Mixed and small-animal vets keep asking us for a height-adjustable X-ray table on wheels, to roll under the X-ray head they already have. Two people lift a heavy dog on, so the top must come down to 700 mm or lower, then rise at least 380 mm in 75 seconds or less. It has to lift 180 kg with the animal's weight up to 200 mm off the middle lengthwise, for two animals an hour, and stay put if the power goes. They want at least 1.2 x 0.55 m to lie on. The flat detector is 460 x 460 x 15 mm and the biggest cassette 388 x 464 mm. Either must go in under the animal without moving it, with nothing metal between the two.

It must pass a 900 mm doorway whichever way the wheels point, park in a 1.7 m bay, and weigh under 100 kg so that two people can get it off a tail-lift. It mustn't roll while an animal struggles. Expect hair, splashes and daily disinfectant, and no scissoring gaps for paws or fingers. Clinics hang accessories on the standard 25 x 10 mm medical rail and use an ordinary 230 V lead with a C13 plug.

We'd sell about 200 a year, and I want the works cost under €1,900. We're a small sheet-metal and machining shop with one welder, and I won't pay for any single tool over €3,000.

---

## What the animal does to the table

The brief's case is 180 kg at 200 mm: 1,766 N x 0.2 m = 353 N·m. I design for 2,000 N at 250 mm, or 500 N·m, because animals don't lie where they are put. That moment sizes the column and base more than the weight does.

## Getting low and still rising

The top, detector space and frame take 66 mm above the column. The base takes 185 mm below it. At the brief's 700 mm, 449 mm is left for the lift.

| Lift, at 700 mm low and 380 mm travel | Result |
|---|---|
| Scissor | Fits, but its arms close on paws and fingers, and its pivots collect hair |
| Two tubes | 449 - 380 = 69 mm of overlap; guides about 47 mm apart would see 353 / 0.047 = 7,500 N |
| Three tubes | Each stage moves 190 mm, leaving about 259 mm of overlap |

Three tubes win. I spend the spare overlap on height: 210 mm a stage gives 630 to 1,050 mm. Raised, the tubes still overlap by 130 and 129 mm. Two rings of guide pads, 104 mm apart, carry 500 / 0.104 = 4,800 N each.

The tubes measure 130 x 170, 110 x 150 and 90 x 130 mm. Acetal pads on selected shims fill the 5 mm gaps without play. With the column lowered, 26 mm stays open above the collars for a finger.

## One motor for two stages

A belt from the middle stage could pull the top up, but its screw would then carry twice the top's load. I use a telescopic screw. A geared nut climbs a fixed Tr16 x 4 spindle and turns a hollow Tr30 x 4 left-hand spindle, which lifts the top nut at the same rate.

- **Speed:** 65 rpm x 22/30 x 4 mm x 2 stages = 381 mm/min, so 420 mm takes 66 s.
- **Load:** 2,000 N, about 440 N of moving top and 960 N of pad friction at 0.1 make 3,400 N.
- **Torque:** at a thread friction of 0.15 the two screws need about 16 N·m. The motor gives 21 x 30/22 = 28.6 N·m.
- **Holding:** the lead angles are 5.2 and 2.6 degrees. Both threads lock above a friction of about 0.09, and the relays short the motor at rest.

Limit switches open 2 mm before the metal stops on each stage.

## A clear view for the detector

A fixed shelf would mean reaching blind under the animal. A drawer on full-extension slides comes out 550 mm. A rubber stop keeps the detector at least 70 mm behind the tray's front, so a 460 mm detector ends at 530 mm and is fully exposed.

The top's front edge needs support, so a 50 x 15 mm steel box runs under it. It covers the tray from 6 to 56 mm behind the front, 14 mm clear of the detector. All other steel is below or beside the detector. The box leaves 26 mm above the mat for a 15 mm detector.

For the top, a carbon sandwich would be stiffer, but the cost aim points to 8 mm compact laminate. As a 560 mm strip, 950 mm wide, with the load spread over it, it sees 2,000 x 560 / 8 / 10,130 = 14 MPa. It sags about 12 mm at a modulus of 9 GPa, with 26 mm free above the detector. The same load gathered along the middle gives 28 MPa and about 20 mm, which still clears.

## A base that folds from sheet

Two folded channels run lengthwise. A plate and two ribs join them under the column. Castor swivels stand 1,170 x 580 mm apart, under the top's corners. At 2,000 N and 250 mm the loaded end puts about 930 N on each castor on a level floor. With the wheels swivelled the worst way, one castor takes about 1,080 N, over the 981 N of a 100 kg castor; at the brief's own load it takes about 940 N. On an uneven floor three castors can carry it all, one of them up to 2,980 x 330 / 580 = 1,700 N with the table at 100 kg. A 100 kg castor would fall about 720 N short of that, so I use castors rated at 200 kg (1,962 N), with steel forks and wheels 40 mm wide. They stand 155 mm high.

The ribs are the tightest pieces here: I estimate up to 200 MPa against a yield of 235, still to be tested.

## Keeping mains low

The C14 inlet, with fuse and switch, sits in the lowest tube under a flame-retardant hood. The supply and relay board hang in a pan under the centre plate. Only 24 V goes up the column, in coiled leads. Rubber wipers close the tube mouths against hair and splashes.

## Pieces, materials and processes

| Pieces | Material | Process and what it asks |
|---|---|---|
| Beams, centre plate, ribs, webs, apron, bearers | S235 | Laser, press brake; MIG in jigs, then powder coat with threads masked |
| Column plate, cleats | S355 | Laser and drill; bent rod; welded to the frame |
| Tray, control pan | DC01, 1.5 mm | Laser, fold; holes clear of bends |
| Three tubes | 6061-T6 | Extruded with screw ports, sawn, milled, anodised; about half a tonne a year of each section |
| Motor plate | 6061-T6 | Milled, drilled, tapped |
| Foot, nut and bearing plates, trip strip, switch bracket | S235, zinc plated | Laser, then drill, tap or fold |
| Spindles, pinion | C45 | Turned; thread run-outs; pinion hobbed |
| Nuts | Phosphor bronze | Turned, tapped; lower one hobbed |
| Glide pads, 6,400 a year | Acetal | Moulded with draft; the one plastic part that earns a mould |
| Hood; collars, handset shells, keys | ABS V0; PA12 | Printed, no mould |
| Top panel | Phenolic laminate | Routed |
| End rails | 6063-T6 | 25 x 10 bar, sawn, drilled and tapped |
| Mat, stop, wipers | NBR | Cut from sheet |

Bought: four 125 mm castors with brakes, rated at 200 kg each, slides, gear motor, 6005 bearing, 24 V supply, inlet, switches, handle and fasteners.

## Building it around the drive

1. Weld and coat the base and top frame; fit the castors.
2. Build the drive, slip the inner and middle tubes over it, shim and screw their plates, and press in the pads.
3. Add the foot plate and outer tube. Tighten the foot screws with the column lowered, which centres the spindle.
4. Fit collars, inlet and controls.
5. Screw on the top frame from above, then fit the drawer.
6. Bond the top panel and hang the handset.

## Check against the brief

The model below still lacks the strip that saves hands, the stronger tubes and ribs, swivel locks and splash guards for the mains; it can't be released without them all.

| Target | Verdict |
|---|---|
| 700 mm or lower | Met: 630 mm, with 70 mm to spare |
| 380 mm rise | Met: 420 mm |
| 75 s | Met by calculation: 66 s; time it loaded |
| 180 kg, 200 mm off centre | Met by calculation for the castors: one can reach 940 N of its 1,962 N on a level floor, and 2,650 x 330 / 580 = 1,510 N on an uneven one; proof test needed for the whole table |
| Two animals an hour | Not shown: 2 x 132 s is 7.3% of the hour, but the motor's 10% normally counts over ten minutes, or 60 s, and one rise takes 66 s. The maker must confirm the run time at about 12 N·m, or the motor must grow |
| Stays put without power | To be tested with greased threads; both lock above a friction of about 0.09 |
| 1.2 x 0.55 m surface | Met: 1.35 x 0.65 m |
| Detector and cassette fit | Met, behind the stop: the cassette ends at 70 + 464 = 534 mm, and the drawer comes out 550 mm |
| No metal between | Met when the detector lies behind the stop |
| 900 mm doorway | Met: about 817 mm with the castors turned out and their pedals up |
| 1.7 m bay | Met: about 1,452 mm with rails and handset |
| Under 100 kg | Open: about 90 kg by adding up the pieces; the stronger tubes and ribs, not yet sized, and all else still to be added must fit in the 10 kg left; weigh the first |
| Doesn't roll | Open: four braked castors, but the brakes hold only the wheels. The swivels can still let the table swing up to 2 x 40 = 80 mm, so the castors must lock both; then test on a wet floor |
| Hair, splashes, disinfectant | To be tested, once the unsealed C14 inlet and the control pan's open vents have splash guards |
| No scissoring gaps | Met for fingers at the column: 26 mm when lowered; missed for a hand or a large paw, which is thicker. A pressure-sensitive strip under the column plate and the cross members beside it must stop the descent, for fingers too, as it takes up part of the 26 mm; its height and tripping force have to be worked out |
| Medical rail, C13 lead | Met: 25 x 10 mm rails, C14 inlet |
| €1,900 works cost | Not costed; laminate, folded sheet and printed covers serve it |
| €3,000 a tool | Not costed; pad mould and three extrusion dies need prices |

The weak spots are my own trade-offs:

- 500 N·m equals only about 75 kg at the very end of the top, so nobody should sit there. Somebody will, so the tubes, the ribs and all that joins them must be made strong enough for a heavy adult there, with a margin below yield; their sizes have to be worked out, and will add weight.
- I estimate up to 230 MPa at one peg hole in the tubes, against a yield of 240, and a tilt of nearly 2 degrees. Both need testing.
- The lift is slow.
- The front 70 mm of the drawer can't be used for imaging.

design.py (build123d, millimetres) builds the pieces and their assembly, and ends with product, the parts list, where each made piece names the folder of its shop programs. Its other words: bodies: what moves as one, the first standing still; joins: how the copies of a body hold; joints: a tree, each at 0 in the pose drawn; stops: copies that meet at the end of a range; couples: gears, screws, belts and cables; followers: pushed along until they touch; cables: drawn only; order: each copy with the way it comes from, and how far; show: about six seconds of the product at work; carries: the load of its use; yearly: how many are made in a year; spec: the ratings, loads, sizes and flows of such a product; turn: leaves its place by turning. Part 1 of 3:

FILE: design.py
"""Mobile veterinary X-ray table: lifting column with a telescopic screw, detector drawer, four braked castors."""

from math import acos, cos, degrees, pi, radians, sin, tan

from build123d import *


UP = (Align.CENTER, Align.CENTER, Align.MIN)
DOWN = (Align.CENTER, Align.CENTER, Align.MAX)
OUT = (Align.CENTER, Align.MIN)
SIDES = (-1, 1)
BREAK, LEAD_IN = 0.5, 0.8  # chamfers
CLEAR = {3: 3.4, 4: 4.5, 5: 5.5, 6: 6.6, 12: 13}  # clearance holes, by thread
SINK, WASHER_T = 2.24, 0.8  # ISO 10642 head to thread; ISO 7089 M4


def corners(x, y):
    return [(i * x, j * y) for i in SIDES for j in SIDES]


def circle_of_four(d, centre=(0, 0)):
    return [(centre[0] + x, centre[1] + y) for x, y in corners(d / 8**0.5, d / 8**0.5)]


# Base
BEAM_T, BEAM_L, BEAM_W, BEAM_Y, BEAM_Z = 4, 1240, 100, 257, 225
BEAM_BEND, OUTER_FLANGE, INNER_FLANGE = 75, 44, 40
SEAT_L, SEAT_W, SEAT_X, SEAT_RUN = 95, 50, 597, 35  # the flange's ends turn under to carry the castors
CASTOR_X, CASTOR_Y, CASTOR_H, WHEEL_D, WHEEL_W, TRAIL = 585, 290, 155, 125, 40, 40
AXLE, PEDAL_PIVOT, PEDAL_DOWN, PEDAL_UP = (TRAIL, 0, WHEEL_D / 2 - CASTOR_H), (66, 0, -12), 55, 15
CASTOR_POSES = [(-60, PEDAL_DOWN), (40, PEDAL_UP), (-30, PEDAL_DOWN), (-38, PEDAL_UP)]  # swivel, pedal
SLOPE = radians(BEAM_BEND)
SEAT_FLANGE = (BEAM_Z - CASTOR_H - 4 * BEAM_T) / sin(SLOPE)
DECK_L, DECK_Z = 580, 181  # centre plate: length, underside
DECK_W = 2 * (BEAM_Y - BEAM_W / 2 - 2 * BEAM_T * tan(SLOPE / 2) - (BEAM_Z - DECK_Z) / tan(SLOPE))
PLATE_T = 6
RIB_X, RIB_DEPTH, WEB_X = 80, 32, 565

# Column: heights with the table lowered; each stage stands RISE higher when it is raised
RISE, OVERRUN = 210, 2  # the limit switches open OVERRUN before the metal stops meet
OUTER, MIDDLE, INNER = (130, 170), (110, 150), (90, 130)
TUBE_R, STEP, WALL, INNER_WALL, PORT_IN, PORT_END, PORT_D, PORT_TAP = 6, 10, 5, 6, 7, 14, 5, 24
FOOT_Z = DECK_Z + BEAM_T
OUTER_Z, OUTER_TOP = FOOT_Z + PLATE_T, 534
MIDDLE_Z, MIDDLE_TOP = OUTER_Z + OVERRUN + 1, 535  # both stages reach down to the foot plate: raised, each still lies 129 or more in the next
INNER_Z, INNER_TOP = MIDDLE_Z + OVERRUN, 564
COLLAR_T, COLLAR_GAP = 3, 1  # fully lowered, over 25 stays free for a finger above the collars
WIPER_T, WIPER_LIP, WIPER_IN, WIPER_R, WIPER_ROOM = 1, 0.2, 4, 19, 0.2
PAD_L, PAD_W, PAD_T, PAD_IN, PEG_D, PEG_L, PEG_GRIP, PEG_PITCH = 22, 18, 4, 17, 5, 4, 0.08, 10
PAD_SPAN = 104  # between the two rings of pads on a stage: one at its foot, one under the next tube's mouth when raised
SHIM_T = STEP - WALL - PAD_T  # picked in steps of 0.05 from the gauged tubes, to leave no play; all drawn alike
INLET_W, INLET_H, INLET_R, INLET_Z, INLET_LUG = 47.5, 27.5, 2, 218, 20  # cut-out and screws of an IEC 60320 C14 inlet with switch and fuse
INLET_PINS, INLET_DEEP, ROCKER_Y, ROCKER_TILT = [(-7, -15.5), (7, -15.5), (0, -11.5)], 24, 14, 9  # live, neutral, earth
SWITCH_IN, SWITCH_OUT = [[(4 * s, ROCKER_Y + y) for s in SIDES] for y in (-3.5, 3.5)]
HOOD, HOOD_WALL, HOOD_X = (31.5, 54, 44), 2, WALL - OUTER[0] / 2  # shuts the mains terminals off from the drive
HOOD_SCREWS, MAINS_HOLE, GROMMET_D = [(-34, s * 21) for s in SIDES], (-43, 0), 14
NOTCH_W, NOTCH_TOP, NOTCH_R = 60, 243, 7  # both stages pass the hood
CONDUIT, CONDUIT_D, CONDUIT_WALL, CONDUIT_Z, CONDUIT_L = (-24, 44), 22, 1, DECK_Z - 2, 246  # encloses the coiled 24 V leads over the gears' whole travel
MOUTH_D = CONDUIT_D - 0.6

# Drive: Tr16 x 4 right-hand inside Tr30 x 4 left-hand; threads, gears and pads are greased for life
LEAD, CREST, FIXED_D, HOLLOW_D, HOLLOW_BORE = 4, 0.25, 16, 30, 20  # CREST: the clearance of DIN 103, at the roots of screw and nut
MODULE, PINION_TEETH, WHEEL_TEETH, GEAR_W, BACKLASH, GEAR_Z = 2, 22, 30, 12, 0.2, 194
SPINDLE, MOTOR_ANGLE, CENTRES = (6, -25), 84, MODULE * (PINION_TEETH + WHEEL_TEETH) / 2
MOTOR = (SPINDLE[0] + CENTRES * cos(radians(MOTOR_ANGLE)), SPINDLE[1] + CENTRES * sin(radians(MOTOR_ANGLE)))
MOTOR_D, MOTOR_L, MOTOR_PCD, MOTOR_BOSS, MOTOR_CLIP, SHAFT_D, KEY_W, KEY_L, KEYWAY_TO = 52, 215, 44, 32, (-19, 0), 12, 4, 16, 7.8
MOTOR_SEAT, PINION_BORE, PINION_HUB, PINION_L = MOTOR_BOSS + 0.1, SHAFT_D + 0.02, 24, 20
MOTOR_PLATE_Z, MOTOR_PLATE_T, MOTOR_PLATE, EAR_W, EAR_NOTCH_W = 210, 16, (70, 110), 16, 22  # three ears reach through the inner tube to the middle one
MOTOR_Z = MOTOR_PLATE_Z + MOTOR_PLATE_T
EAR_NOTCH_TOP, EAR_SCREWS = MOTOR_Z + 5, [(0, 0), (90, 0), (270, 0)]  # face of the tube, and how far along it
BEARING_BORE, BEARING_D, BEARING_W, LIP_D, RETAINER_PCD, RETAINER_W = 25, 47, 12, 42, 56, 50  # 6005
BEARING_Z = MOTOR_Z - BEARING_W
BOSS_D, BOSS_Z, RUN_OUT_D, RUN_OUT_L, HUB_D, HUB_TOP = 26, OUTER_Z + OVERRUN, FIXED_D + 1, 5, BEARING_BORE - 0.03, 236
HUB_SEAT, SET_SCREW_Z, DOG_D, SEAT_D, SEAT_DEPTH = HUB_TOP - MOTOR_Z + 0.5, 231.5, 4, 4.1, 2
SHOULDER_D, SHOULDER_TOP, RELIEF_D, RELIEF_L = 34, 240, 25, 7
SHROUD_D, SHROUD_WALL, SHROUD_L = 45, 1.5, 250  # keeps the leads off the turning spindle and its pin
NUT_D, NUT_L, NUT_FLANGE_D, NUT_FLANGE_T, NUT_FLAT, NUT_PCD = SHROUD_D - 2 * SHROUD_WALL - 0.1, 36, 60, 6, 24, 52
NUT_PLATE_Z, NUT_PLATE_T, NUT_PLATE_SCREWS = 252, 12, [(0, -38), (0, -12), (180, 12), (270, -14), (270, 20)]
PLATE_PLAY, SHIMMED_FACES = 0.5, (90, 180)  # motor and nut plate bear on the +x and -y walls; opposite, shim rings are picked to fill the gap
NUT_Z, NUT_PLATE_TOP = NUT_PLATE_Z - NUT_FLANGE_T, NUT_PLATE_Z + NUT_PLATE_T
FIXED_L, PLAIN_L = HUB_TOP + RISE + OVERRUN - OUTER_Z, 2  # the thread ends PLAIN_L above the foot
NECK_D, NECK_FLATS, NECK_L, STUD_D, STUD_L, STOP_TAP = 11, 9, 5.5, 8, 19, 14
STOP_PIN_D, STOP_PIN_L = 5, 40
STOP_PIN_Z = NUT_Z + NUT_L + RISE + OVERRUN + STOP_PIN_D / 2
HOLLOW_TOP = STOP_PIN_Z + 8
RETAINERS = circle_of_four(RETAINER_PCD, SPINDLE)

# Limit switches on the top stage: a strip on the middle stage holds them closed, and lets one go at each end
THIN_T, STRIP_X, STRIP_Y, STRIP_W, STRIP_HOLES, CAM, RAMP, GUIDE_PLAY = 2, -30, -35, 15, (3, 13), 3, 5, 0.3
SWITCH_T, SWITCH_PITCH, SWITCH_HEIGHTS, SWITCH_REACH, SWITCH_SET = 6.4, 9.5, (20, 44), 14.4, 1.2  # each is set on the bench, up to SWITCH_SET either way
LEVER_HINGE, LEVER_L, ROLLER_D, ROLLER_UP = (-8.6, 7.6), 16, 4.8, 3.4
LEVER_REST, LEVER_OPENS, LEVER_PRESSED, LEVER_STOP = 12.5, 6.5, 3.6, 2
SWITCH_Y = STRIP_Y + SWITCH_REACH
ROLLER_OFF, ROLL_OUT = 6.9, 2  # roller from the switch's middle; past a ramp's corner when the contact opens
CAM_LOW = NUT_PLATE_TOP + SWITCH_HEIGHTS[0] + ROLLER_OFF + ROLL_OUT
CAM_HIGH = NUT_PLATE_TOP + SWITCH_HEIGHTS[1] + ROLLER_OFF + RISE - ROLL_OUT
BRACKET_W, BRACKET_X, FOOT_HOLE = 24, STRIP_X - SWITCH_T / 2 + THIN_T, 9
BRACKET_HOLES = [(BRACKET_X + FOOT_HOLE, SWITCH_Y + s * 6) for s in SIDES]

# Top and drawer: heights with the table raised
TOP_L, TOP_W, TOP_T, TOP_R, TOP_EDGE, HEIGHT = 1350, 650, 8, 5, 0.5, 1050
APRON_L, APRON_W, APRON_H, APRON_Z, RIM, RETURN, OPENING_H = TOP_L - 4, TOP_W - 4, 82, HEIGHT - TOP_T, 26, 14, 51
TRAY_L, TRAY_W, TRAY_H, TRAY_T, TRAY_R, TRAY_Z, MAT_T = 920, 600, 34, 1.5, 12, 998, 1.5
TRAY_BACK = 20  # passes under the stiffener
STOP_L, STOP_W, STOP_H, STOP_Y = 600, 10, 8, 65 - TRAY_W / 2  # keeps the detector behind the stiffener
STIFFENER_W, STIFFENER_H, STIFFENER_WALL, STIFFENER_Y = 50, 15, 2, -292  # under the top's front edge
HANGER, HANGER_T, HANGER_DROP = 20, 3, 18  # angles that carry the stiffener over the slides to the bearers, cut back for the thumb screws to pass
SLIDE_L, SLIDE_H, SLIDE_T, SLIDE_Z, SLIDE_Y = 550, 45, 1.2, TRAY_Z + TRAY_H / 2, -275
SLIDE_DEEP = 13.2  # the slides take 12.7 to 13.5 a side; none to three washers behind each screw take up the frame's error
RUNNER_H, DRAWER_RAIL_H, RUNNER_OUT, DRAWER_OUT = 36.8, 28.6, 200, 475
BALL_ROWS = [(SLIDE_H + RUNNER_H) / 4 - SLIDE_T / 2, (RUNNER_H + DRAWER_RAIL_H) / 4 - SLIDE_T / 2]
FIXED_HOLES, DRAWER_HOLES, THUMB_HOLE = (100, 261, 517), (42, 515), 65  # behind the slide's front end
TRAY_Y = (TRAY_W - APRON_W) / 2
BEARER_W, BEARER_H, BEARER_L, CROSS_W, CROSS_H, CROSS_WALL, CROSS_Y, BOX_R = 5, 50, 630, 40, 30, 3, 130, 4
BEARER_X, BEARER_Z = TRAY_L / 2 + SLIDE_DEEP + WASHER_T + BEARER_W / 2, APRON_Z - THIN_T - BEARER_H / 2
OPENING_W = 2 * BEARER_X - BEARER_W + 2
STIFFENER_L = OPENING_W - 2 - 2 * HANGER
CROSS_L, FRAME_Z = APRON_L - 2 * THIN_T, APRON_Z - APRON_H
HEAD_Z, HEAD_L, HEAD_W, HEAD_T = INNER_TOP + 2 * RISE, 180, 2 * CROSS_Y - CROSS_W, 8  # column plate
LEAD_SLOT_Y, LEAD_SLOT_L, TOP_CLIP, CORD_CLIP_X = INNER[1] / 2 - 3, 36, (9.5, 28), -160  # the handset's lead leaves over the tube's end
HANDLE_PITCH, HANDLE_Z = 96, TRAY_Z + TRAY_H / 2
RAIL_L, RAIL_H, RAIL_T, RAIL_R, RAIL_Z = 480, 25, 10, 1, 982  # 25 x 10 medical rail
STANDOFF_D, STANDOFF_L, STANDOFF_Y = 18, 25, 160
RAIL_X = APRON_L / 2 + STANDOFF_L + RAIL_T / 2
CLEAT_D, CLEAT_R, CLEAT_W, CLEAT_H, CLEAT_L, CLEAT_X, CLEAT_Y = 6, 9, 36, 36, 92, 540, 313  # for tying

# Controls, in a pan under the centre plate: no mains goes up the column
COVER_L, COVER_W, COVER_DROP, COVER_SIDE, COVER_LIP = 148, 320, 62, 36, 20
COVER_Z, COVER_HOLES, COVER_EARTH = DECK_Z - COVER_DROP, corners(60, COVER_W / 2 + 13), (50, 74)
SUPPLY, SUPPLY_SIZE, SUPPLY_HOLES = (0, -46), (215, 115, 30), corners(75, 25)
SUPPLY_TERMINALS = [(99, 9.5 * k, 19.5) for k in range(-4, 5)]  # L, N, earth, three minus, three plus
BOARD, BOARD_SIZE, BOARD_HOLES, BOARD_T, BOARD_R, SPACER_L = (0, 121), (120, 64), corners(55, 27), 1.6, 2, 6
TERMINALS, TERMINAL_Y, TERMINAL_PITCH = {"supply": 44, "motor": 12, "handset": -32}, -26, 5.08
FOOT_EARTH, DECK_EARTH, BASE_CLIP, STUD_FLANGE = (-39, -52), (30, -70), (CONDUIT[0] - 10.5, 72), 1
SUPPLY_SCREWS = [(SUPPLY[0] + y, SUPPLY[1] + x) for x, y in SUPPLY_HOLES]
BOARD_SCREWS = [(BOARD[0] + x, BOARD[1] + y) for x, y in BOARD_HOLES]

# Handset
SET_L, SET_W, SET_TIP, SET_R, SET_FRONT, SET_BACK, SET_WALL, SET_EDGE = 176, 56, 42, 14, 11, 14, 2, 6
SET_TILT, SET_Y = 26, -90
HOOK_Y, HOOK_W, HOOK_L, HOOK_GAP, HOOK_T = 74, 20, 24, 19.5, 5
KEY_D, KEYS, TACT_H, TACT_SQUARE, TACT_TRAVEL = 16, [(0, 45), (0, 21)], 7.3, 3.8, 0.3
FOIL, FOIL_T, FOIL_Y, KEY_RIM = (30, 54), 0.125, 33, 2.5  # seals the keys, inside a rim that wards off knocks
KEY_H, CROWN_R, WELL_D, WELL_DEPTH = SET_FRONT - TACT_H + 2.5, 30, 22, 0.5  # the foil spans a well round each key, and touches only its crown
GUARD_D, CORD_D, CORD_PINCH, CLAMP_Y, TONGUE = 10, 4.5, 0.7, -62, 2
KEY_BOARD_SIZE, KEY_BOARD_Y, CORD_PADS_Y = (38, 76), 30, -2
KEY_BOARD_HOLES = [(x, KEY_BOARD_Y + y) for x, y in corners(14, 30)]
SET_SCREWS = KEY_BOARD_HOLES + [(s * 11, CLAMP_Y) for s in SIDES]


# Sheet metal. An edge is a plane on the sheet's outer face: x along the bend, y outward, z into the metal.
def edge_at(turn, distance, along=0):
    return Plane(Rot(0, 0, turn) * Pos(along, distance))


def bend(edge, width, t, angle=90):
    """Adds a bend of inside radius t, and gives the plane of the flange beyond it."""
    centre = 2 * t if angle > 0 else -t
    section = Face.make_rect(width, t, Plane(edge.from_local_coords((0, 0, t / 2)), edge.x_dir, edge.y_dir))
    revolve(section, Axis(edge.from_local_coords((0, 0, centre)), edge.x_dir * angle), abs(angle))
    return Plane(edge.location * Pos(0, 0, centre) * Rot(angle, 0, 0) * Pos(0, 0, -centre))


def flange(plane, width, length, t, corner=0):
    """Adds a flat flange, and gives its far edge."""
    with BuildSketch(plane) as leg:
        Rectangle(width, length, align=OUT)
        if corner:
            fillet(leg.vertices().group_by(Axis.Y)[-1], corner)
    extrude(leg.sketch, t, plane.z_dir)
    return Plane(plane.location * Pos(0, length))


def make_base_beam():
    """Lies on its top face, outer flange toward -y."""
    half, seat_in, seat_out = BEAM_L / 2, SEAT_X - SEAT_L / 2, SEAT_X + SEAT_L / 2
    with BuildPart() as beam:
        Box(BEAM_L, BEAM_W, BEAM_T, align=UP)
        with BuildSketch(bend(edge_at(0, BEAM_W / 2), BEAM_L, BEAM_T, BEAM_BEND)) as inner:
            Trapezoid(BEAM_L, INNER_FLANGE, 70, align=OUT)
            fillet(inner.vertices().group_by(Axis.Y)[-1], 15)
        extrude(amount=BEAM_T)
        outer = bend(edge_at(180, BEAM_W / 2), BEAM_L, BEAM_T, BEAM_BEND)
        with BuildSketch(outer):
            Polygon((0, 0), (half, 0), (seat_out, OUTER_FLANGE), (seat_out, SEAT_FLANGE), (seat_in, SEAT_FLANGE),
                    (seat_in - SEAT_RUN, OUTER_FLANGE), (0, OUTER_FLANGE), align=None)
            mirror(about=Plane.YZ)
        extrude(amount=BEAM_T)
        for s in SIDES:
            seat = bend(Plane(outer.location * Pos(s * SEAT_X, SEAT_FLANGE)), SEAT_L, BEAM_T, 180 - BEAM_BEND)
            flange(seat, SEAT_L, SEAT_W, BEAM_T, 10)
        with Locations(*[(s * CASTOR_X, BEAM_Y - CASTOR_Y, BEAM_Z - CASTOR_H) for s in SIDES]):
            Hole(CLEAR[12] / 2, BEAM_T)
    return beam.part


def ports(size):
    return corners(size[0] / 2 - PORT_IN, size[1] / 2 - PORT_IN)


def make_centre_plate():
    with BuildPart() as plate:
        with BuildSketch():
            Rectangle(DECK_L, DECK_W)
            with Locations(*ports(OUTER)):
                Circle(CLEAR[6] / 2, mode=Mode.SUBTRACT)
            with Locations(SPINDLE, CONDUIT):
                Circle(12, mode=Mode.SUBTRACT)  # room for the spindle's nut and the conduit
            with Locations((FOOT_EARTH[0], -17)):
                RectangleRounded(26, 86, 6, mode=Mode.SUBTRACT)  # for the mains leads and the foot plate's earth
        extrude(amount=BEAM_T)
    return plate.part


def make_base_rib():
    """Runs under the centre plate and up into both beams."""
    near, far, top = BEAM_Y - BEAM_W / 2, BEAM_Y + BEAM_W / 2, BEAM_Z - BEAM_T - DECK_Z
    with BuildPart() as rib:
        with BuildSketch():
            Polygon((0, -RIB_DEPTH), (near - 20, -RIB_DEPTH), (far, 10), (far, top), (near + 2, top), (near - 10, -2),
                    (DECK_W / 2 - 2, -2), (DECK_W / 2 - 4, 0), (0, 0), align=None)
            mirror(about=Plane.YZ)
        extrude(amount=PLATE_T)
    return rib.part


def make_seat_web():
    """Ties a castor's seat to the beam's flange and top."""
    top = BEAM_Y + BEAM_W / 2 + BEAM_T * tan(SLOPE / 2)
    low, high = CASTOR_H + BEAM_T, BEAM_Z - BEAM_T
    foot = top + (high - low) / tan(SLOPE)
    with BuildPart() as web:
        with BuildSketch() as outline:
            Polygon((foot - SEAT_W, low), (foot, low), (top, high), (BEAM_Y - 15, high), align=None)
            chamfer(outline.vertices().sort_by(Axis.X)[-2:], 7)
        extrude(amount=BEAM_T)
    return web.part


def make_foot_plate():
    with BuildPart() as plate:
        with BuildSketch():
            RectangleRounded(*OUTER, TUBE_R)
            with Locations(SPINDLE):
                RectangleRounded(NECK_FLATS + 0.2, NECK_D + 0.2, 1, mode=Mode.SUBTRACT)  # keeps the fixed spindle from turning
            with Locations(MOTOR):
                Circle(10, mode=Mode.SUBTRACT)  # room for the pinion's screw
        extrude(amount=PLATE_T)
        for d, places in ((CLEAR[6], ports(OUTER)), (CONDUIT_D + 0.2, [CONDUIT]), (GROMMET_D, [MAINS_HOLE]), (CLEAR[3], HOOD_SCREWS), (4, [FOOT_EARTH])):
            with Locations(*places):
                Hole(d / 2)
    return plate.part


def tube_section(size, wall):
    """An extruded profile with screw ports in its corners."""
    w, d = size
    with BuildSketch() as section:
        RectangleRounded(w, d, TUBE_R)
        with BuildSketch(mode=Mode.SUBTRACT):
            RectangleRounded(w - 2 * STEP + 2, d - 2 * STEP + 2, TUBE_R + 1)
            RectangleRounded(w - 2 * wall, d - 2 * PORT_END, 1)
            RectangleRounded(w - 2 * PORT_END, d - 2 * wall, 1)
        with Locations(*ports(size)):
            Circle(PORT_D / 2, mode=Mode.SUBTRACT)
    return section.sketch


def on_face(size, turn, along, z):
    """A place on a tube's outside: z outward, x downward."""
    return Rot(0, 0, turn) * Pos(size[turn // 90 % 2] / 2, along, z) * Rot(0, 90, 0)


def shim_places(size):
    """Two on each face, beside the corners; each carries a glide pad at either end."""
    return [on_face(size, turn, s * (size[1 - turn // 90 % 2] / 2 - PAD_IN), (PAD_L + PAD_SPAN) / 2) for turn in (0, 90, 180, 270) for s in SIDES]


PADS_ON_SHIM = [Pos(s * PAD_SPAN / 2, 0) for s in SIDES]
PEGS_ON_SHIM = [pad * Pos(s * PEG_PITCH / 2, 0) for pad in PADS_ON_SHIM for s in SIDES]
MIDDLE_NOTCHES = [(180, NOTCH_W, NOTCH_TOP - MIDDLE_Z)]  # face, width, height
INNER_NOTCHES = [(180, NOTCH_W, NOTCH_TOP - INNER_Z), *[(turn, EAR_NOTCH_W, EAR_NOTCH_TOP - INNER_Z) for turn, _ in EAR_SCREWS]]
MIDDLE_SCREWS = [on_face(MIDDLE, *screw, MOTOR_Z - MOTOR_PLATE_T / 2 - MIDDLE_Z) for screw in EAR_SCREWS]
INNER_SCREWS = [on_face(INNER, *screw, NUT_PLATE_TOP - NUT_PLATE_T / 2 - INNER_Z) for screw in NUT_PLATE_SCREWS]
INLET_SCREWS = [on_face(OUTER, 180, 0, INLET_Z + s * INLET_LUG - OUTER_Z) for s in SIDES]

def make_outer_tube():
    with BuildPart() as tube:
        extrude(tube_section(OUTER, WALL), OUTER_TOP - OUTER_Z)
        with Locations(*ports(OUTER)):
            Hole(3, PORT_TAP)
        with BuildSketch(Plane(on_face(OUTER, 180, 0, INLET_Z - OUTER_Z))):
            RectangleRounded(INLET_H, INLET_W, INLET_R)
        extrude(amount=-WALL, mode=Mode.SUBTRACT)
        with Locations(*INLET_SCREWS):
            Hole(1.5, WALL)
    return tube.part


def stage_tube(size, wall, length, notches, screws):
    with BuildPart() as tube:
        extrude(tube_section(size, wall), length)
        with Locations(*shim_places(size)), Locations(*PEGS_ON_SHIM):
            Hole(PEG_D / 2, STEP)
        with Locations(*screws):
            CounterSinkHole(CLEAR[5] / 2, 5 * SINK / 2, wall, 90)
        for turn, width, height in notches:
            with BuildSketch(Plane(on_face(size, turn, 0, 0))):
                RectangleRounded(2 * height, width, NOTCH_R)
            extrude(amount=-wall, mode=Mode.SUBTRACT)
    return tube.part

def make_middle_tube():
    return stage_tube(MIDDLE, WALL, MIDDLE_TOP - MIDDLE_Z, MIDDLE_NOTCHES, MIDDLE_SCREWS)


def make_inner_tube():
    with BuildPart() as tube:
        add(stage_tube(INNER, INNER_WALL, INNER_TOP - INNER_Z, INNER_NOTCHES, INNER_SCREWS))
        with Locations(*[(x, y, INNER_TOP - INNER_Z) for x, y in ports(INNER)]):
            Hole(3, PORT_TAP)
    return tube.part


def wiper(size, next_size):
    """Lies in the collar's rebate, shut in by the tube's mouth; its edge presses on the next tube."""
    with BuildPart() as lip:
        with BuildSketch():
            RectangleRounded(*[side - 2 * WIPER_IN for side in size], WIPER_R)
            RectangleRounded(*[side - 2 * WIPER_LIP for side in next_size], TUBE_R - WIPER_LIP, mode=Mode.SUBTRACT)
        extrude(amount=WIPER_T)
    return lip.part


def make_outer_wiper():
    return wiper(OUTER, MIDDLE)


def make_middle_wiper():
    return wiper(MIDDLE, INNER)


def collar(size, next_size):
    with BuildPart() as ring:
        with BuildSketch():
            RectangleRounded(*size, TUBE_R)
            RectangleRounded(*[side + 2 * COLLAR_GAP for side in next_size], TUBE_R + COLLAR_GAP, mode=Mode.SUBTRACT)
        extrude(amount=COLLAR_T)
        fillet(ring.faces().sort_by(Axis.Z)[-1].outer_wire().edges(), 1.5)
        with BuildSketch():
            RectangleRounded(*[side - 2 * (WIPER_IN - WIPER_ROOM) for side in size], WIPER_R + WIPER_ROOM)
        extrude(amount=WIPER_T, mode=Mode.SUBTRACT)
        with Locations(*ports(size)):
            Cylinder(PORT_D / 2 - 0.2, 10, align=DOWN)  # glued into the screw ports
    return ring.part


def make_outer_collar():
    return collar(OUTER, MIDDLE)


def make_middle_collar():
    return collar(MIDDLE, INNER)


def make_glide_pad():
    with BuildPart() as pad:
        with BuildSketch():
            Rectangle(PAD_L, PAD_W)
        extrude(amount=PAD_T, taper=2)
        chamfer(pad.edges().group_by(Axis.Z)[-1].filter_by(Axis.Y), 1.5)  # leads into the next tube's mouth
        with GridLocations(PEG_PITCH, 0, 2, 1):
            Cylinder((PEG_D + PEG_GRIP) / 2, PEG_L, align=DOWN)
            Hole(1)  # cores the peg, and holds grease
        for z, break_edge in ((0, fillet), (-PEG_L, chamfer)):
            break_edge(pad.edges().filter_by(GeomType.CIRCLE).filter_by_position(Axis.Z, z - 0.1, z + 0.1).sort_by(SortBy.RADIUS)[-2:], BREAK)
    return pad.part


def make_pad_shim():
    with BuildPart() as shim:
        with BuildSketch():
            RectangleRounded(PAD_SPAN + PAD_L, PAD_W, 1)
            with Locations(*PEGS_ON_SHIM):
                Circle(PEG_D / 2 + 0.6, mode=Mode.SUBTRACT)
        extrude(amount=SHIM_T)
    return shim.part


def make_conduit():
    with BuildPart() as conduit:
        Cylinder(CONDUIT_D / 2, CONDUIT_L, align=UP)
        with Locations((0, 0, CONDUIT_L)):
            CounterSinkHole(CONDUIT_D / 2 - CONDUIT_WALL, MOUTH_D / 2, counter_sink_angle=90)
    return conduit.part


def make_spindle_shroud():
    return make_ring(SHROUD_D - 2 * SHROUD_WALL, SHROUD_D, SHROUD_L)


def make_inlet_hood():
    """Open below, and toward the outer tube's wall at x = 0."""
    deep, wide, high = HOOD
    corner = (Align.MIN, Align.CENTER, Align.MIN)
    with BuildPart() as hood:
        Box(*HOOD, align=corner)
        Box(deep - HOOD_WALL, wide - 2 * HOOD_WALL, high - HOOD_WALL, align=corner, mode=Mode.SUBTRACT)
        with Locations(*[(x - HOOD_X, y) for x, y in HOOD_SCREWS]):
            Box(8, 9, 12, align=UP)
            Hole(1.15, 10)
    return hood.part


def make_bearing_plate():
    """The bearing lifts the middle stage by this."""
    with BuildPart() as plate:
        with BuildSketch():
            RectangleRounded(RETAINER_W, RETAINER_W, 5)
            Circle(LIP_D / 2, mode=Mode.SUBTRACT)
            with Locations(*circle_of_four(RETAINER_PCD)):
                Circle(CLEAR[4] / 2, mode=Mode.SUBTRACT)
        extrude(amount=THIN_T)
    return plate.part


def motor_plate_outline():
    """Its -x side is cut back for the trip strip, the inlet's hood and the conduit."""
    (x, y), ear, seat, hood = [side / 2 for side in MOTOR_PLATE], EAR_W / 2, STRIP_X + THIN_T / 2, HOOD_X + HOOD[0] + 2
    far_x, far_y = [side / 2 - WALL for side in MIDDLE]
    corner = [(x, ear), (x, y), (ear, y)]
    with BuildSketch() as outline:
        Polygon((far_x, ear), *corner, (ear, far_y - PLATE_PLAY), (-ear, far_y - PLATE_PLAY), (-ear, 52), (-11, 46), (-11, 31), (hood, 16),
                (hood, -26), (seat, -32), (seat, -y), (-ear, -y), (-ear, -far_y), (ear, -far_y), *[(u, -v) for u, v in reversed(corner)], (far_x, -ear), align=None)
        for radius, places in ((8, [(x, y), (x, -y)]), (6.5, [(x, ear), (x, -ear), (ear, y), (ear, -y), (-ear, -y), (-ear, 52), (-11, 31), (hood, -26)])):
            fillet([v for v in outline.vertices() if (round(v.X, 1), round(v.Y, 1)) in places], radius)
    return outline.sketch


def plate_edges(screws, faces, wall):
    """Where each screw through a tube's wall enters its plate."""
    return [screw * Pos(0, 0, -wall - PLATE_PLAY * (turn in SHIMMED_FACES)) for screw, (turn, _) in zip(screws, faces)]


EAR_HOLES = [Pos(0, 0, MIDDLE_Z - MOTOR_PLATE_Z) * edge for edge in plate_edges(MIDDLE_SCREWS, EAR_SCREWS, WALL)]
STRIP = Plane((STRIP_X + THIN_T / 2, STRIP_Y, 0), (0, -1, 0), (-1, 0, 0)).location  # on the motor plate
STRIP_SCREWS = [STRIP * Pos(x, MOTOR_PLATE_T / 2) for x in STRIP_HOLES]
EDGE_HOLES = [Pos(0, 0, INNER_Z - NUT_PLATE_Z) * edge for edge in plate_edges(INNER_SCREWS, NUT_PLATE_SCREWS, INNER_WALL)]
EAR_TAP, EDGE_TAP = 13, 8


def make_motor_plate():
    with BuildPart() as plate:
        extrude(motor_plate_outline(), MOTOR_PLATE_T, (0, 0, 1))
        with Locations((*SPINDLE, MOTOR_PLATE_T)):
            CounterBoreHole(LIP_D / 2, BEARING_D / 2, BEARING_W)
        for d, places, depth in ((MOTOR_SEAT, [MOTOR], None), (CLEAR[5], circle_of_four(MOTOR_PCD, MOTOR), None), (4, RETAINERS, None),
                                 (5, EAR_HOLES, EAR_TAP), (4, STRIP_SCREWS, EDGE_TAP)):
            with Locations(*places):
                Hole(d / 2, depth)
    return plate.part


def make_nut_plate():
    """Lies in the inner tube beside the motor, screwed to three walls."""
    x, y = [side / 2 - INNER_WALL for side in INNER]
    with BuildPart() as plate:
        with BuildSketch() as outline:
            Polygon((PLATE_PLAY - x, -y), (x, -y), (x, SPINDLE[1] + NUT_FLAT), (PLATE_PLAY - x, SPINDLE[1] + NUT_FLAT), align=None)
            chamfer(outline.vertices().group_by(Axis.Y)[0], PORT_END - 1)
            with Locations((STRIP_X - THIN_T / 2 - GUIDE_PLAY, STRIP_Y + 2.5)):  # its outer wall keeps the strip in the bracket's notch
                RectangleRounded(10, y, 2, align=(Align.MIN, Align.MAX), mode=Mode.SUBTRACT)
            with Locations(SPINDLE):
                Circle(NUT_D / 2 + 0.2, mode=Mode.SUBTRACT)
                Rectangle(NUT_D / 2, NUT_D, align=OUT, mode=Mode.SUBTRACT)
        extrude(amount=NUT_PLATE_T)
        with Locations(*circle_of_four(NUT_PCD, SPINDLE), *BRACKET_HOLES):
            Hole(2)
        with Locations(*EDGE_HOLES):
            Hole(2.5, EDGE_TAP)
    return plate.part


def make_fixed_spindle():
    with BuildPart() as spindle:
        Cylinder(FIXED_D / 2, FIXED_L, align=UP)
        Cylinder(NECK_D / 2, NECK_L, align=DOWN)
        with Locations(*[(s * NECK_FLATS, 0) for s in SIDES]):
            Box(NECK_FLATS, 2 * NECK_D, NECK_L, align=DOWN, mode=Mode.SUBTRACT)
        Cylinder(STUD_D / 2, STUD_L, align=DOWN)
        chamfer(spindle.edges().sort_by(Axis.Z)[0], LEAD_IN)
        with Locations((0, 0, FIXED_L)):
            Hole(3, STOP_TAP)
            Hole(2.5, STOP_TAP + 4)
    return spindle.part


def make_hollow_spindle():
    """Stands on z = 0, on the bearing's inner ring."""
    with BuildPart() as spindle:
        Cylinder(HOLLOW_D / 2, HOLLOW_TOP - MOTOR_Z, align=UP)
        chamfer(spindle.edges().sort_by(Axis.Z)[-1], LEAD_IN)
        with Locations((0, 0, SHOULDER_TOP - MOTOR_Z)):
            Cylinder(SHOULDER_D / 2, SHOULDER_TOP - MOTOR_Z, align=DOWN)
            Cylinder(HOLLOW_D / 2, RELIEF_L, align=UP, mode=Mode.SUBTRACT)
            Cylinder(RELIEF_D / 2, RELIEF_L, align=UP)
        Hole(HOLLOW_BORE / 2)
        Hole(BEARING_BORE / 2, HUB_SEAT)  # slips on the geared nut, and is turned until the set screws find their seats
        for z, d in ((SET_SCREW_Z, 6), (STOP_PIN_Z, STOP_PIN_D)):
            with Locations(Location((0, 0, z - MOTOR_Z), (0, 90, 0))):
                Hole(d / 2)
    return spindle.part


def gear_outline(teeth):
    """Involute teeth of 20 degrees, the first along +x."""
    pitch = MODULE * teeth / 2
    base, root, tip = pitch * cos(radians(20)), pitch - 1.25 * MODULE, pitch + MODULE

    def half_tooth(r):
        roll = acos(min(base / r, 1))
        return degrees((pi * MODULE - BACKLASH) / 4 / pitch + tan(radians(20)) - radians(20) - tan(roll) + roll)

    def polar(r, angle):
        return Vector(r, 0).rotate(Axis.Z, angle)

    start = max(base, root + 0.4 * MODULE)
    radii = [start + (tip - start) * k / 4 for k in range(5)]
    with BuildSketch() as gear:
        with BuildLine():
            for turn in (360 * k / teeth for k in range(teeth)):
                for s in SIDES:
                    Spline(*[polar(r, turn + s * half_tooth(r)) for r in radii])
                Line(polar(tip, turn - half_tooth(tip)), polar(tip, turn + half_tooth(tip)))
                ThreePointArc(polar(start, turn + half_tooth(start)), polar(root, turn + 180 / teeth), polar(start, turn + 360 / teeth - half_tooth(start)))
        make_face()
    return gear.sketch


def make_geared_nut():
    """Stands on z = 0 at the underside of its teeth."""
    with BuildPart() as nut:
        extrude(gear_outline(WHEEL_TEETH), GEAR_W)
        Cylinder(BOSS_D / 2, GEAR_Z - BOSS_Z, align=DOWN)
        Cylinder(SHOULDER_D / 2, BEARING_Z - GEAR_Z, align=UP)
        Cylinder(BEARING_BORE / 2, MOTOR_Z - GEAR_Z, align=UP)
        Cylinder(HUB_D / 2, HUB_TOP - GEAR_Z, align=UP)
        chamfer(nut.edges().sort_by(Axis.Z)[-1], BREAK)
        Hole(FIXED_D / 2)
        with Locations((0, 0, BOSS_Z - GEAR_Z)):
            Hole(RUN_OUT_D / 2, RUN_OUT_L)  # passes the end of the spindle's thread
        with Locations(*[Location((s * HUB_D / 2, 0, SET_SCREW_Z - GEAR_Z), (0, 90, 0)) for s in SIDES]):
            Hole(SEAT_D / 2, SEAT_DEPTH)  # seats of the set screws
    return nut.part


def make_pinion():
    with BuildPart() as pinion:
        extrude(gear_outline(PINION_TEETH), GEAR_W)
        Cylinder(PINION_HUB / 2, PINION_L, align=UP)
        Hole(PINION_BORE / 2)
        Box(KEYWAY_TO, KEY_W, PINION_L, align=(Align.MIN, Align.CENTER, Align.MIN), mode=Mode.SUBTRACT)  # DIN 6885 keyway
    return pinion.part


def make_top_nut():
    with BuildPart() as nut:
        Cylinder(NUT_FLANGE_D / 2, NUT_FLANGE_T, align=UP)
        Cylinder(NUT_D / 2, NUT_L, align=UP)
        chamfer(nut.edges().sort_by(Axis.Z)[-1], BREAK)
        Hole(HOLLOW_D / 2)
        with Locations(*circle_of_four(NUT_PCD)):
            Hole(CLEAR[4] / 2)
        split(bisect_by=Plane.XZ.offset(-NUT_FLAT))  # passes the motor
    return nut.part


def make_trip_strip():
    """Lies flat, the edge that the rollers run on along x = 0."""
    low, high, foot = CAM_LOW - MOTOR_PLATE_Z, CAM_HIGH - MOTOR_PLATE_Z, MOTOR_PLATE_T
    left, right = STRIP_HOLES[0] - 6, STRIP_HOLES[1] + 6
    with BuildPart() as strip:
        with BuildSketch():
            Polygon((left, 0), (right, 0), (right, foot), (STRIP_W, foot + RAMP), (STRIP_W, high + RAMP), (CAM, high + RAMP), (0, high),
                    (0, low), (CAM, low - RAMP), (CAM, low - 2 * RAMP), (0, low - 3 * RAMP), (0, foot + RAMP), (left, foot), align=None)
            with Locations(*[(x, foot / 2) for x in STRIP_HOLES]):
                Circle(CLEAR[4] / 2, mode=Mode.SUBTRACT)
        extrude(amount=THIN_T)
    return strip.part


def make_switch_bracket():
    with BuildPart() as bracket:
        flange(edge_at(180, 0), BRACKET_W, FOOT_HOLE + 5, THIN_T, 2)
        with Locations(*[(y - SWITCH_Y, -FOOT_HOLE) for _, y in BRACKET_HOLES]):
            Hole(CLEAR[4] / 2)
        upright = bend(edge_at(0, 0), BRACKET_W, THIN_T)
        flange(upright, BRACKET_W, SWITCH_HEIGHTS[1] + 6, THIN_T, 2)
        with BuildSketch(upright):
            with Locations(*[(0, z + s * SWITCH_PITCH / 2 - 2 * THIN_T) for z in SWITCH_HEIGHTS for s in SIDES]):
                SlotCenterToCenter(2 * SWITCH_SET, 2.2)
        extrude(amount=THIN_T, mode=Mode.SUBTRACT)
        with BuildSketch():  # the foot runs on to guide the strip
            with Locations((STRIP_Y - STRIP_W / 2 - SWITCH_Y, 0)):
                Rectangle(STRIP_W + 9, FOOT_HOLE + 5, align=(Align.CENTER, Align.MAX))
                Rectangle(STRIP_W + GUIDE_PLAY, 2 * (STRIP_X + THIN_T / 2 + GUIDE_PLAY - BRACKET_X), mode=Mode.SUBTRACT)
        extrude(amount=THIN_T)
    return bracket.part


def make_apron():
    """A pan, lying on its top face."""
    t = THIN_T
    flat_l, flat_w, wall = APRON_L - 4 * t, APRON_W - 4 * t, APRON_H - 4 * t
    bay = (flat_l - OPENING_W) / 2
    bay_x = (OPENING_W + bay) / 2
    with BuildPart() as apron:
        with BuildSketch():
            Rectangle(flat_l, flat_w)
            with Locations((0, -RIM)):
                RectangleRounded(OPENING_W, flat_w, 5, mode=Mode.SUBTRACT)  # no steel over the detector
            with GridLocations(2 * bay_x + 10, 0, 2, 1):
                RectangleRounded(bay - 2 * RIM - 10, flat_w - 2 * RIM, 20, mode=Mode.SUBTRACT)
        extrude(amount=t)
        for turn in (90, 270):
            end = bend(edge_at(turn, flat_l / 2), flat_w, t)
            flange(end, APRON_W - 2 * t - 0.4, wall + 2 * t, t)  # the corners are welded with the frame; drawn open
            with Locations(end), Locations(*[(s * STANDOFF_Y, APRON_Z - RAIL_Z - 2 * t) for s in SIDES]):
                Hole(CLEAR[6] / 2, t)
        back = bend(edge_at(0, flat_w / 2), flat_l, t)
        front = [bend(edge_at(180, flat_w / 2, s * bay_x), bay, t) for s in SIDES][1].location * Pos(-bay_x, 0)
        for side in (back, Plane(front)):
            flange(bend(flange(side, APRON_L - 2 * t - 0.4, wall, t), flat_l, t), flat_l, RETURN, t)
        with BuildSketch(Plane(front)):
            RectangleRounded(OPENING_W, 2 * (OPENING_H - 2 * t), 1)
        extrude(amount=t, mode=Mode.SUBTRACT)
    return apron.part


def box_section(w, h, wall):
    with BuildSketch() as section:
        RectangleRounded(w, h, BOX_R)
        RectangleRounded(w - 2 * wall, h - 2 * wall, BOX_R - wall, mode=Mode.SUBTRACT)
    return section.sketch


def make_bearer():
    with BuildPart() as bearer:
        Box(BEARER_W, BEARER_L, BEARER_H)
        with Locations(*[Location((0, SLIDE_Y + y, SLIDE_Z - BEARER_Z), (0, 90, 0)) for y in FIXED_HOLES]):
            Hole(2)
    return bearer.part


def make_cross_member():
    with BuildPart() as member:
        extrude(Plane.YZ * box_section(CROSS_W, CROSS_H, CROSS_WALL), CROSS_L / 2, both=True)
        with Locations((CORD_CLIP_X, 0, -CROSS_H / 2)):
            Hole(2, CROSS_WALL)  # vents it, and takes the cord's clip
    return member.part


def make_top_stiffener():
    with BuildPart() as stiffener:
        extrude(Plane.YZ * box_section(STIFFENER_W, STIFFENER_H, STIFFENER_WALL), STIFFENER_L / 2, both=True)
        with Locations((0, 0, -STIFFENER_H / 2)):
            Hole(2, STIFFENER_WALL)  # vent
    return stiffener.part


def make_hanger():
    with BuildPart() as hanger:
        with BuildSketch():
            Polygon((0, 0), (HANGER, 0), (HANGER, HANGER_T), (HANGER_T, HANGER_T), (HANGER_T, HANGER_DROP), (0, HANGER_DROP), align=None)
        extrude(amount=STIFFENER_W / 2, both=True)
    return hanger.part

def make_column_plate():
    """With the drawer out, a ratchet reaches its screws from below, past the cross members."""
    with BuildPart() as plate:
        with BuildSketch():
            RectangleRounded(HEAD_L, HEAD_W, 3)
            with Locations((0, LEAD_SLOT_Y)):
                SlotOverall(LEAD_SLOT_L, HEAD_T, rotation=90, mode=Mode.SUBTRACT)
        extrude(amount=HEAD_T)
        with Locations(*[(x, y, HEAD_T) for x, y in ports(INNER)]):
            CounterSinkHole(CLEAR[6] / 2, 6 * SINK / 2, counter_sink_angle=90)
        with Locations(TOP_CLIP):
            Hole(2)
    return plate.part


def make_cleat():
    with BuildPart() as cleat:
        with BuildLine(Plane.XZ) as path:
            x = CLEAT_W / 2
            FilletPolyline((-CLEAT_L / 2, -CLEAT_H), (-x, -CLEAT_H), (-x, 0), (x, 0), (x, -CLEAT_H), (CLEAT_L / 2, -CLEAT_H), radius=CLEAT_R)
        with BuildSketch(Plane(path.line @ 0, z_dir=path.line % 0)):
            Circle(CLEAT_D / 2)
        sweep()
        chamfer(cleat.faces().filter_by(Plane.YZ).edges(), 0.5)
    return cleat.part


def make_top_panel():
    with BuildPart() as panel:
        with BuildSketch():
            RectangleRounded(TOP_L, TOP_W, TOP_R)
        extrude(amount=TOP_T)
        chamfer(panel.edges().group_by(Axis.Z)[-1], TOP_EDGE)
    return panel.part

def make_tray():
    t = TRAY_T
    flat_l, flat_w = TRAY_L - 4 * t, TRAY_W - 4 * t
    with BuildPart() as tray:
        Box(flat_l, flat_w, t, align=UP)
        for turn, width, depth in ((0, flat_l, flat_w), (90, flat_w, flat_l), (180, flat_l, flat_w), (270, flat_w, flat_l)):
            flange(bend(edge_at(turn, depth / 2), width, t), width, (TRAY_H if turn else TRAY_BACK) - 2 * t, t, TRAY_R)
        with Locations(*[Location((0, SLIDE_Y + y - TRAY_Y, SLIDE_Z - TRAY_Z), (0, 90, 0)) for y in (*DRAWER_HOLES, THUMB_HOLE)]):
            Hole(CLEAR[4] / 2)
        with Locations(*[Location((s * HANDLE_PITCH / 2, -TRAY_W / 2, HANDLE_Z - TRAY_Z), (90, 0, 0)) for s in SIDES]):
            Hole(CLEAR[4] / 2, t)
    return tray.part


def make_mat():
    with BuildPart() as mat:
        with BuildSketch():
            RectangleRounded(TRAY_L - 4 * TRAY_T, TRAY_W - 4 * TRAY_T, 2)
        extrude(amount=MAT_T)
    return mat.part


def make_detector_stop():
    with BuildPart() as stop:
        with BuildSketch():
            RectangleRounded(STOP_L, STOP_W, 2)
        extrude(amount=STOP_H)
    return stop.part


def make_end_rail():
    with BuildPart() as rail:
        with BuildSketch(Plane.XZ):
            RectangleRounded(RAIL_T, RAIL_H, RAIL_R)
        extrude(amount=RAIL_L / 2, both=True)
        with Locations(*[Location((0, s * STANDOFF_Y, 0), (0, 90, 0)) for s in SIDES]):
            Hole(3)
    return rail.part


def make_rail_standoff():
    with BuildPart() as standoff:
        Cylinder(STANDOFF_D / 2, STANDOFF_L, align=UP)
        chamfer(standoff.edges().filter_by(GeomType.CIRCLE), BREAK)
        Hole(CLEAR[6] / 2)
    return standoff.part


def make_control_cover():
    t = TRAY_T
    flat_l, flat_w = COVER_L - 4 * t, COVER_W - 4 * t
    with BuildPart() as cover:
        with BuildSketch():
            Rectangle(flat_l, flat_w)
            with Locations(BOARD), GridLocations(10, 0, 10, 1):
                SlotOverall(50, 3, rotation=90, mode=Mode.SUBTRACT)  # vents
        extrude(amount=t)
        for turn in (0, 180):
            wall = flange(bend(edge_at(turn, flat_w / 2), flat_l, t), flat_l, COVER_DROP - 4 * t, t)
            flange(bend(wall, flat_l, t, -90), flat_l, COVER_LIP, t, 3)
            flange(bend(edge_at(turn + 90, flat_l / 2), flat_w, t), flat_w, COVER_SIDE - 2 * t, t, 2)
        with Locations(Location((0, -COVER_W / 2, COVER_DROP - 18), (90, 0, 0))), GridLocations(10, 10, 12, 2):
            Hole(2, t)  # vents
        for d, places in ((6, COVER_HOLES), (CLEAR[4], [*SUPPLY_SCREWS, COVER_EARTH]), (CLEAR[3], BOARD_SCREWS)):
            with Locations(*places):
                Hole(d / 2)
    return cover.part


def circuit_board(size, holes):
    with BuildPart() as board:
        with BuildSketch():
            RectangleRounded(*size, BOARD_R)
            with Locations(*holes):
                Circle(1.6, mode=Mode.SUBTRACT)
        extrude(amount=BOARD_T)
    return board.part


def make_relay_board():
    return circuit_board(BOARD_SIZE, BOARD_HOLES)


def make_key_board():
    return circuit_board(KEY_BOARD_SIZE, [(x, y - KEY_BOARD_Y) for x, y in KEY_BOARD_HOLES])


def handset_outline(inset=0):
    with BuildSketch() as outline:
        Polygon((-SET_TIP / 2, -SET_L / 2), (SET_TIP / 2, -SET_L / 2), (SET_W / 2, SET_L / 2), (-SET_W / 2, SET_L / 2), align=None)
        fillet(outline.vertices(), SET_R)
        if inset:
            offset(amount=-inset)
    return outline.sketch


def half_shell(depth):
    """Half of the handset, parted on z = 0, with the cord's seat and clamp at its narrow end."""
    with BuildPart() as shell:
        extrude(handset_outline(), depth)
        fillet(shell.faces().sort_by(Axis.Z)[-1 if depth > 0 else 0].edges(), SET_EDGE)
        offset(amount=-SET_WALL, openings=shell.faces().sort_by(Axis.Z)[0 if depth > 0 else -1])
        with Locations((0, CLAMP_Y)):
            Box(16, 4, abs(depth) - 1, align=UP if depth > 0 else DOWN)
        for y, d in ((-SET_L / 2, GUARD_D), (CLAMP_Y, CORD_D - CORD_PINCH)):
            with Locations(Location((0, y, 0), (90, 0, 0))):
                Hole(d / 2, 2 * SET_WALL)
    return shell.part


def make_handset_front():
    with BuildPart() as front:
        add(half_shell(SET_FRONT))
        for inset, depth in ((SET_WALL / 2, TONGUE), (SET_WALL + 0.25, -TONGUE)):  # the tongue enters the back, in a bead of silicone
            with BuildSketch():
                add(handset_outline(inset))
                add(handset_outline(SET_WALL + 1.5), mode=Mode.SUBTRACT)
                with Locations((0, -SET_L / 2)):
                    Rectangle(GUARD_D + 4, 10, mode=Mode.SUBTRACT)
            extrude(amount=depth)
        with BuildSketch(Plane((0, FOIL_Y, SET_FRONT))):
            RectangleRounded(FOIL[0] + 5, FOIL[1] + 5, 8.5)
            RectangleRounded(FOIL[0] + 1, FOIL[1] + 1, 6.5, mode=Mode.SUBTRACT)
        extrude(amount=KEY_RIM)
        with Locations(*SET_SCREWS):
            Cylinder(3.5, SET_FRONT - 1, align=UP)
            Hole(1.15, SET_FRONT - SET_WALL)
        with Locations(*KEYS):
            Hole(KEY_D / 2 + 0.6)
        with Locations(*[(*k, SET_FRONT) for k in KEYS]):
            Hole(WELL_D / 2, WELL_DEPTH)
    return front.part


def make_key_foil():
    with BuildPart() as foil:
        with BuildSketch():
            RectangleRounded(*FOIL, 6)
        extrude(amount=FOIL_T)
    return foil.part


def make_handset_back():
    with BuildPart() as back:
        add(half_shell(-SET_BACK))
        with Locations(*[(x, y, -SET_BACK + 1) for x, y in SET_SCREWS]):
            Cylinder(4.5, SET_BACK - 1, align=UP)
        with Locations((0, KEY_BOARD_Y)):
            Box(*KEY_BOARD_SIZE, BOARD_T, align=DOWN, mode=Mode.SUBTRACT)
        with Locations(*[Location((x, y, -SET_BACK), (180, 0, 0)) for x, y in SET_SCREWS]):
            CounterBoreHole(1.6, 3, 8)
        with BuildSketch(Plane((0, HOOK_Y, -SET_BACK), (0, 0, -1), (1, 0, 0))) as hook:  # over the 25 x 10 rail
            Polygon((0, 0), (HOOK_GAP, 0), (HOOK_GAP, -HOOK_L), (HOOK_GAP + HOOK_T, -HOOK_L), (HOOK_GAP + HOOK_T, HOOK_T), (0, HOOK_T), align=None)
            fillet(hook.vertices().group_by(Axis.X)[-1], HOOK_T - 1)
        extrude(amount=HOOK_W / 2, both=True)
    return back.part


def make_key():
    with BuildPart() as key:
        with BuildSketch(Plane.XZ):
            with Locations((0, KEY_H - CROWN_R)):
                Circle(CROWN_R)
            Rectangle(KEY_D / 2, KEY_H, align=(Align.MIN, Align.MIN), mode=Mode.INTERSECT)
        revolve(axis=Axis.Z)
        with Locations((0, 0, SET_FRONT - SET_WALL - TACT_H + 2)):
            Cylinder(KEY_D / 2 + 2, 1.2, align=DOWN)  # shuts the key in under the front
        Box(TACT_SQUARE + 0.3, TACT_SQUARE + 0.3, 2.5, align=UP, mode=Mode.SUBTRACT)
    return key.part


# Bought parts
def make_screw(d, length):
    """ISO 7380 button head; M2 is ISO 4762, and 2.9 a pan-head tapping screw."""
    head, high, key = {2: (3.8, 2, 1.5), 2.9: (5.5, 2.4, 2), 3: (5.7, 1.65, 2), 4: (7.6, 2.2, 2.5), 5: (9.5, 2.75, 3), 6: (10.5, 3.3, 4)}[d]
    with BuildPart() as screw:
        Cylinder(head / 2, high, align=UP)
        fillet(screw.edges().sort_by(Axis.Z)[-1], 0.2 if d == 2 else 0.75 * high)
        with BuildSketch(Plane.XY.offset(high)):
            RegularPolygon(key / 2, 6, major_radius=False)
        extrude(amount=-0.6 * high, mode=Mode.SUBTRACT)
        Cylinder(d / 2, length, align=DOWN)
    return screw.part


def make_sunk_screw(d, length):
    """ISO 10642."""
    with BuildPart() as screw:
        Cone(d / 2, SINK * d / 2, (SINK - 1) * d / 2, align=DOWN)
        Cylinder(d / 2, length, align=DOWN)
        with BuildSketch():
            RegularPolygon({3: 1, 5: 1.5, 6: 2}[d], 6, major_radius=False)
        extrude(amount=-0.37 * d, mode=Mode.SUBTRACT)
    return screw.part


def make_weld_stud():
    with BuildPart() as stud:
        Cylinder(2.75, STUD_FLANGE, align=UP)
        Cylinder(2, 12, align=UP)
    return stud.part


def make_cable_clip(d):
    """A P-clip about its screw, the cable along y."""
    with BuildPart() as clip:
        with BuildSketch(Plane.XZ):
            Polygon((-5, 0), (d / 2 + 8, 0), (d / 2 + 8, 2.4), (-5, 2.4), align=None)
            with Locations((d / 2 + 8, d / 2 + 1.2)):
                Circle(d / 2 + 1.2)
                Circle(d / 2, mode=Mode.SUBTRACT)
        extrude(amount=5, both=True)
        Hole(2.2)
    return clip.part


def make_nut(d, flats, hexagon, high):
    with BuildPart() as nut:
        with BuildSketch():
            RegularPolygon(flats / 2, 6, major_radius=False)
        extrude(amount=hexagon)
        Cylinder(0.45 * flats, high, align=UP)
        Hole(d / 2)
    return nut.part


def make_ring(bore, outside, high):
    """Washers and bearing rings."""
    with BuildPart() as ring:
        Cylinder(outside / 2, high, align=UP)
        Hole(bore / 2)
    return ring.part


def make_stop_pin():
    with BuildPart() as pin:
        Cylinder(STOP_PIN_D / 2, STOP_PIN_L, align=DOWN)
        chamfer(pin.edges().filter_by(GeomType.CIRCLE), 1, 0.5)
        Hole(STOP_PIN_D / 2 - 1)
        with Locations((0, -STOP_PIN_D / 2, 0)):
            Box(0.6, STOP_PIN_D, STOP_PIN_L, align=DOWN, mode=Mode.SUBTRACT)
    return pin.part


def make_set_screw():
    """Stands on its dog point."""
    with BuildPart() as screw:
        Cylinder(DOG_D / 2, 8, align=UP)
        with Locations((0, 0, 8)):
            Cylinder(3, 5, align=DOWN)
        with BuildSketch(Plane.XY.offset(8)):
            RegularPolygon(1.5, 6, major_radius=False)
        extrude(amount=-3, mode=Mode.SUBTRACT)
    return screw.part


def make_thumb_screw():
    with BuildPart() as screw:
        Cylinder(6.5, 8, align=UP)
        fillet(screw.edges().sort_by(Axis.Z)[-1], 2.5)
        Cylinder(2, 6, align=DOWN)
    return screw.part


def make_board_spacer():
    with BuildPart() as spacer:
        with BuildSketch():
            RegularPolygon(2.75, 6, major_radius=False)
        extrude(amount=SPACER_L)
        Cylinder(1.5, 6, align=DOWN)
        with Locations((0, 0, SPACER_L)):
            Hole(1.5, 5)
    return spacer.part


def make_castor_stem():
    with BuildPart() as stem:
        Cylinder(24, 4, align=DOWN)
        Cylinder(6, 25, align=UP)
        Cylinder(6, 16, align=DOWN)
        with Locations((0, 0, -16)):
            Cylinder(10, 3, align=DOWN)
    return stem.part


def make_castor_fork():
    with BuildPart() as fork:
        with BuildSketch(Plane.XZ) as side:
            Polygon((-25, -4.2), (-25, -44), (TRAIL + 2, AXLE[2] - 19), (TRAIL + 20, AXLE[2] - 1), (16, -48), (16, -36), (72, -36), (72, -4.2), align=None)
            fillet(side.vertices().filter_by_position(Axis.Y, -CASTOR_H, -10), 5)
        extrude(amount=25, both=True)
        with BuildSketch():
            with Locations((50, 0)):
                RectangleRounded(150, 50, 24)
        extrude(amount=-CASTOR_H, mode=Mode.INTERSECT)
        with Locations(Location(AXLE, (90, 0, 0))):
            Cylinder(WHEEL_D / 2 + 3, WHEEL_W + 4, mode=Mode.SUBTRACT)
            Cylinder(4, WHEEL_W + 4)
        with Locations(Location(PEDAL_PIVOT, (90, 0, 0))):
            Box(20, 60, WHEEL_W + 4, mode=Mode.SUBTRACT)
            Cylinder(2.5, WHEEL_W + 4)
        Hole(6.1, 17)
        with Locations((0, 0, -15.8)):
            Cylinder(10.2, 3.4, align=DOWN, mode=Mode.SUBTRACT)
    return fork.part
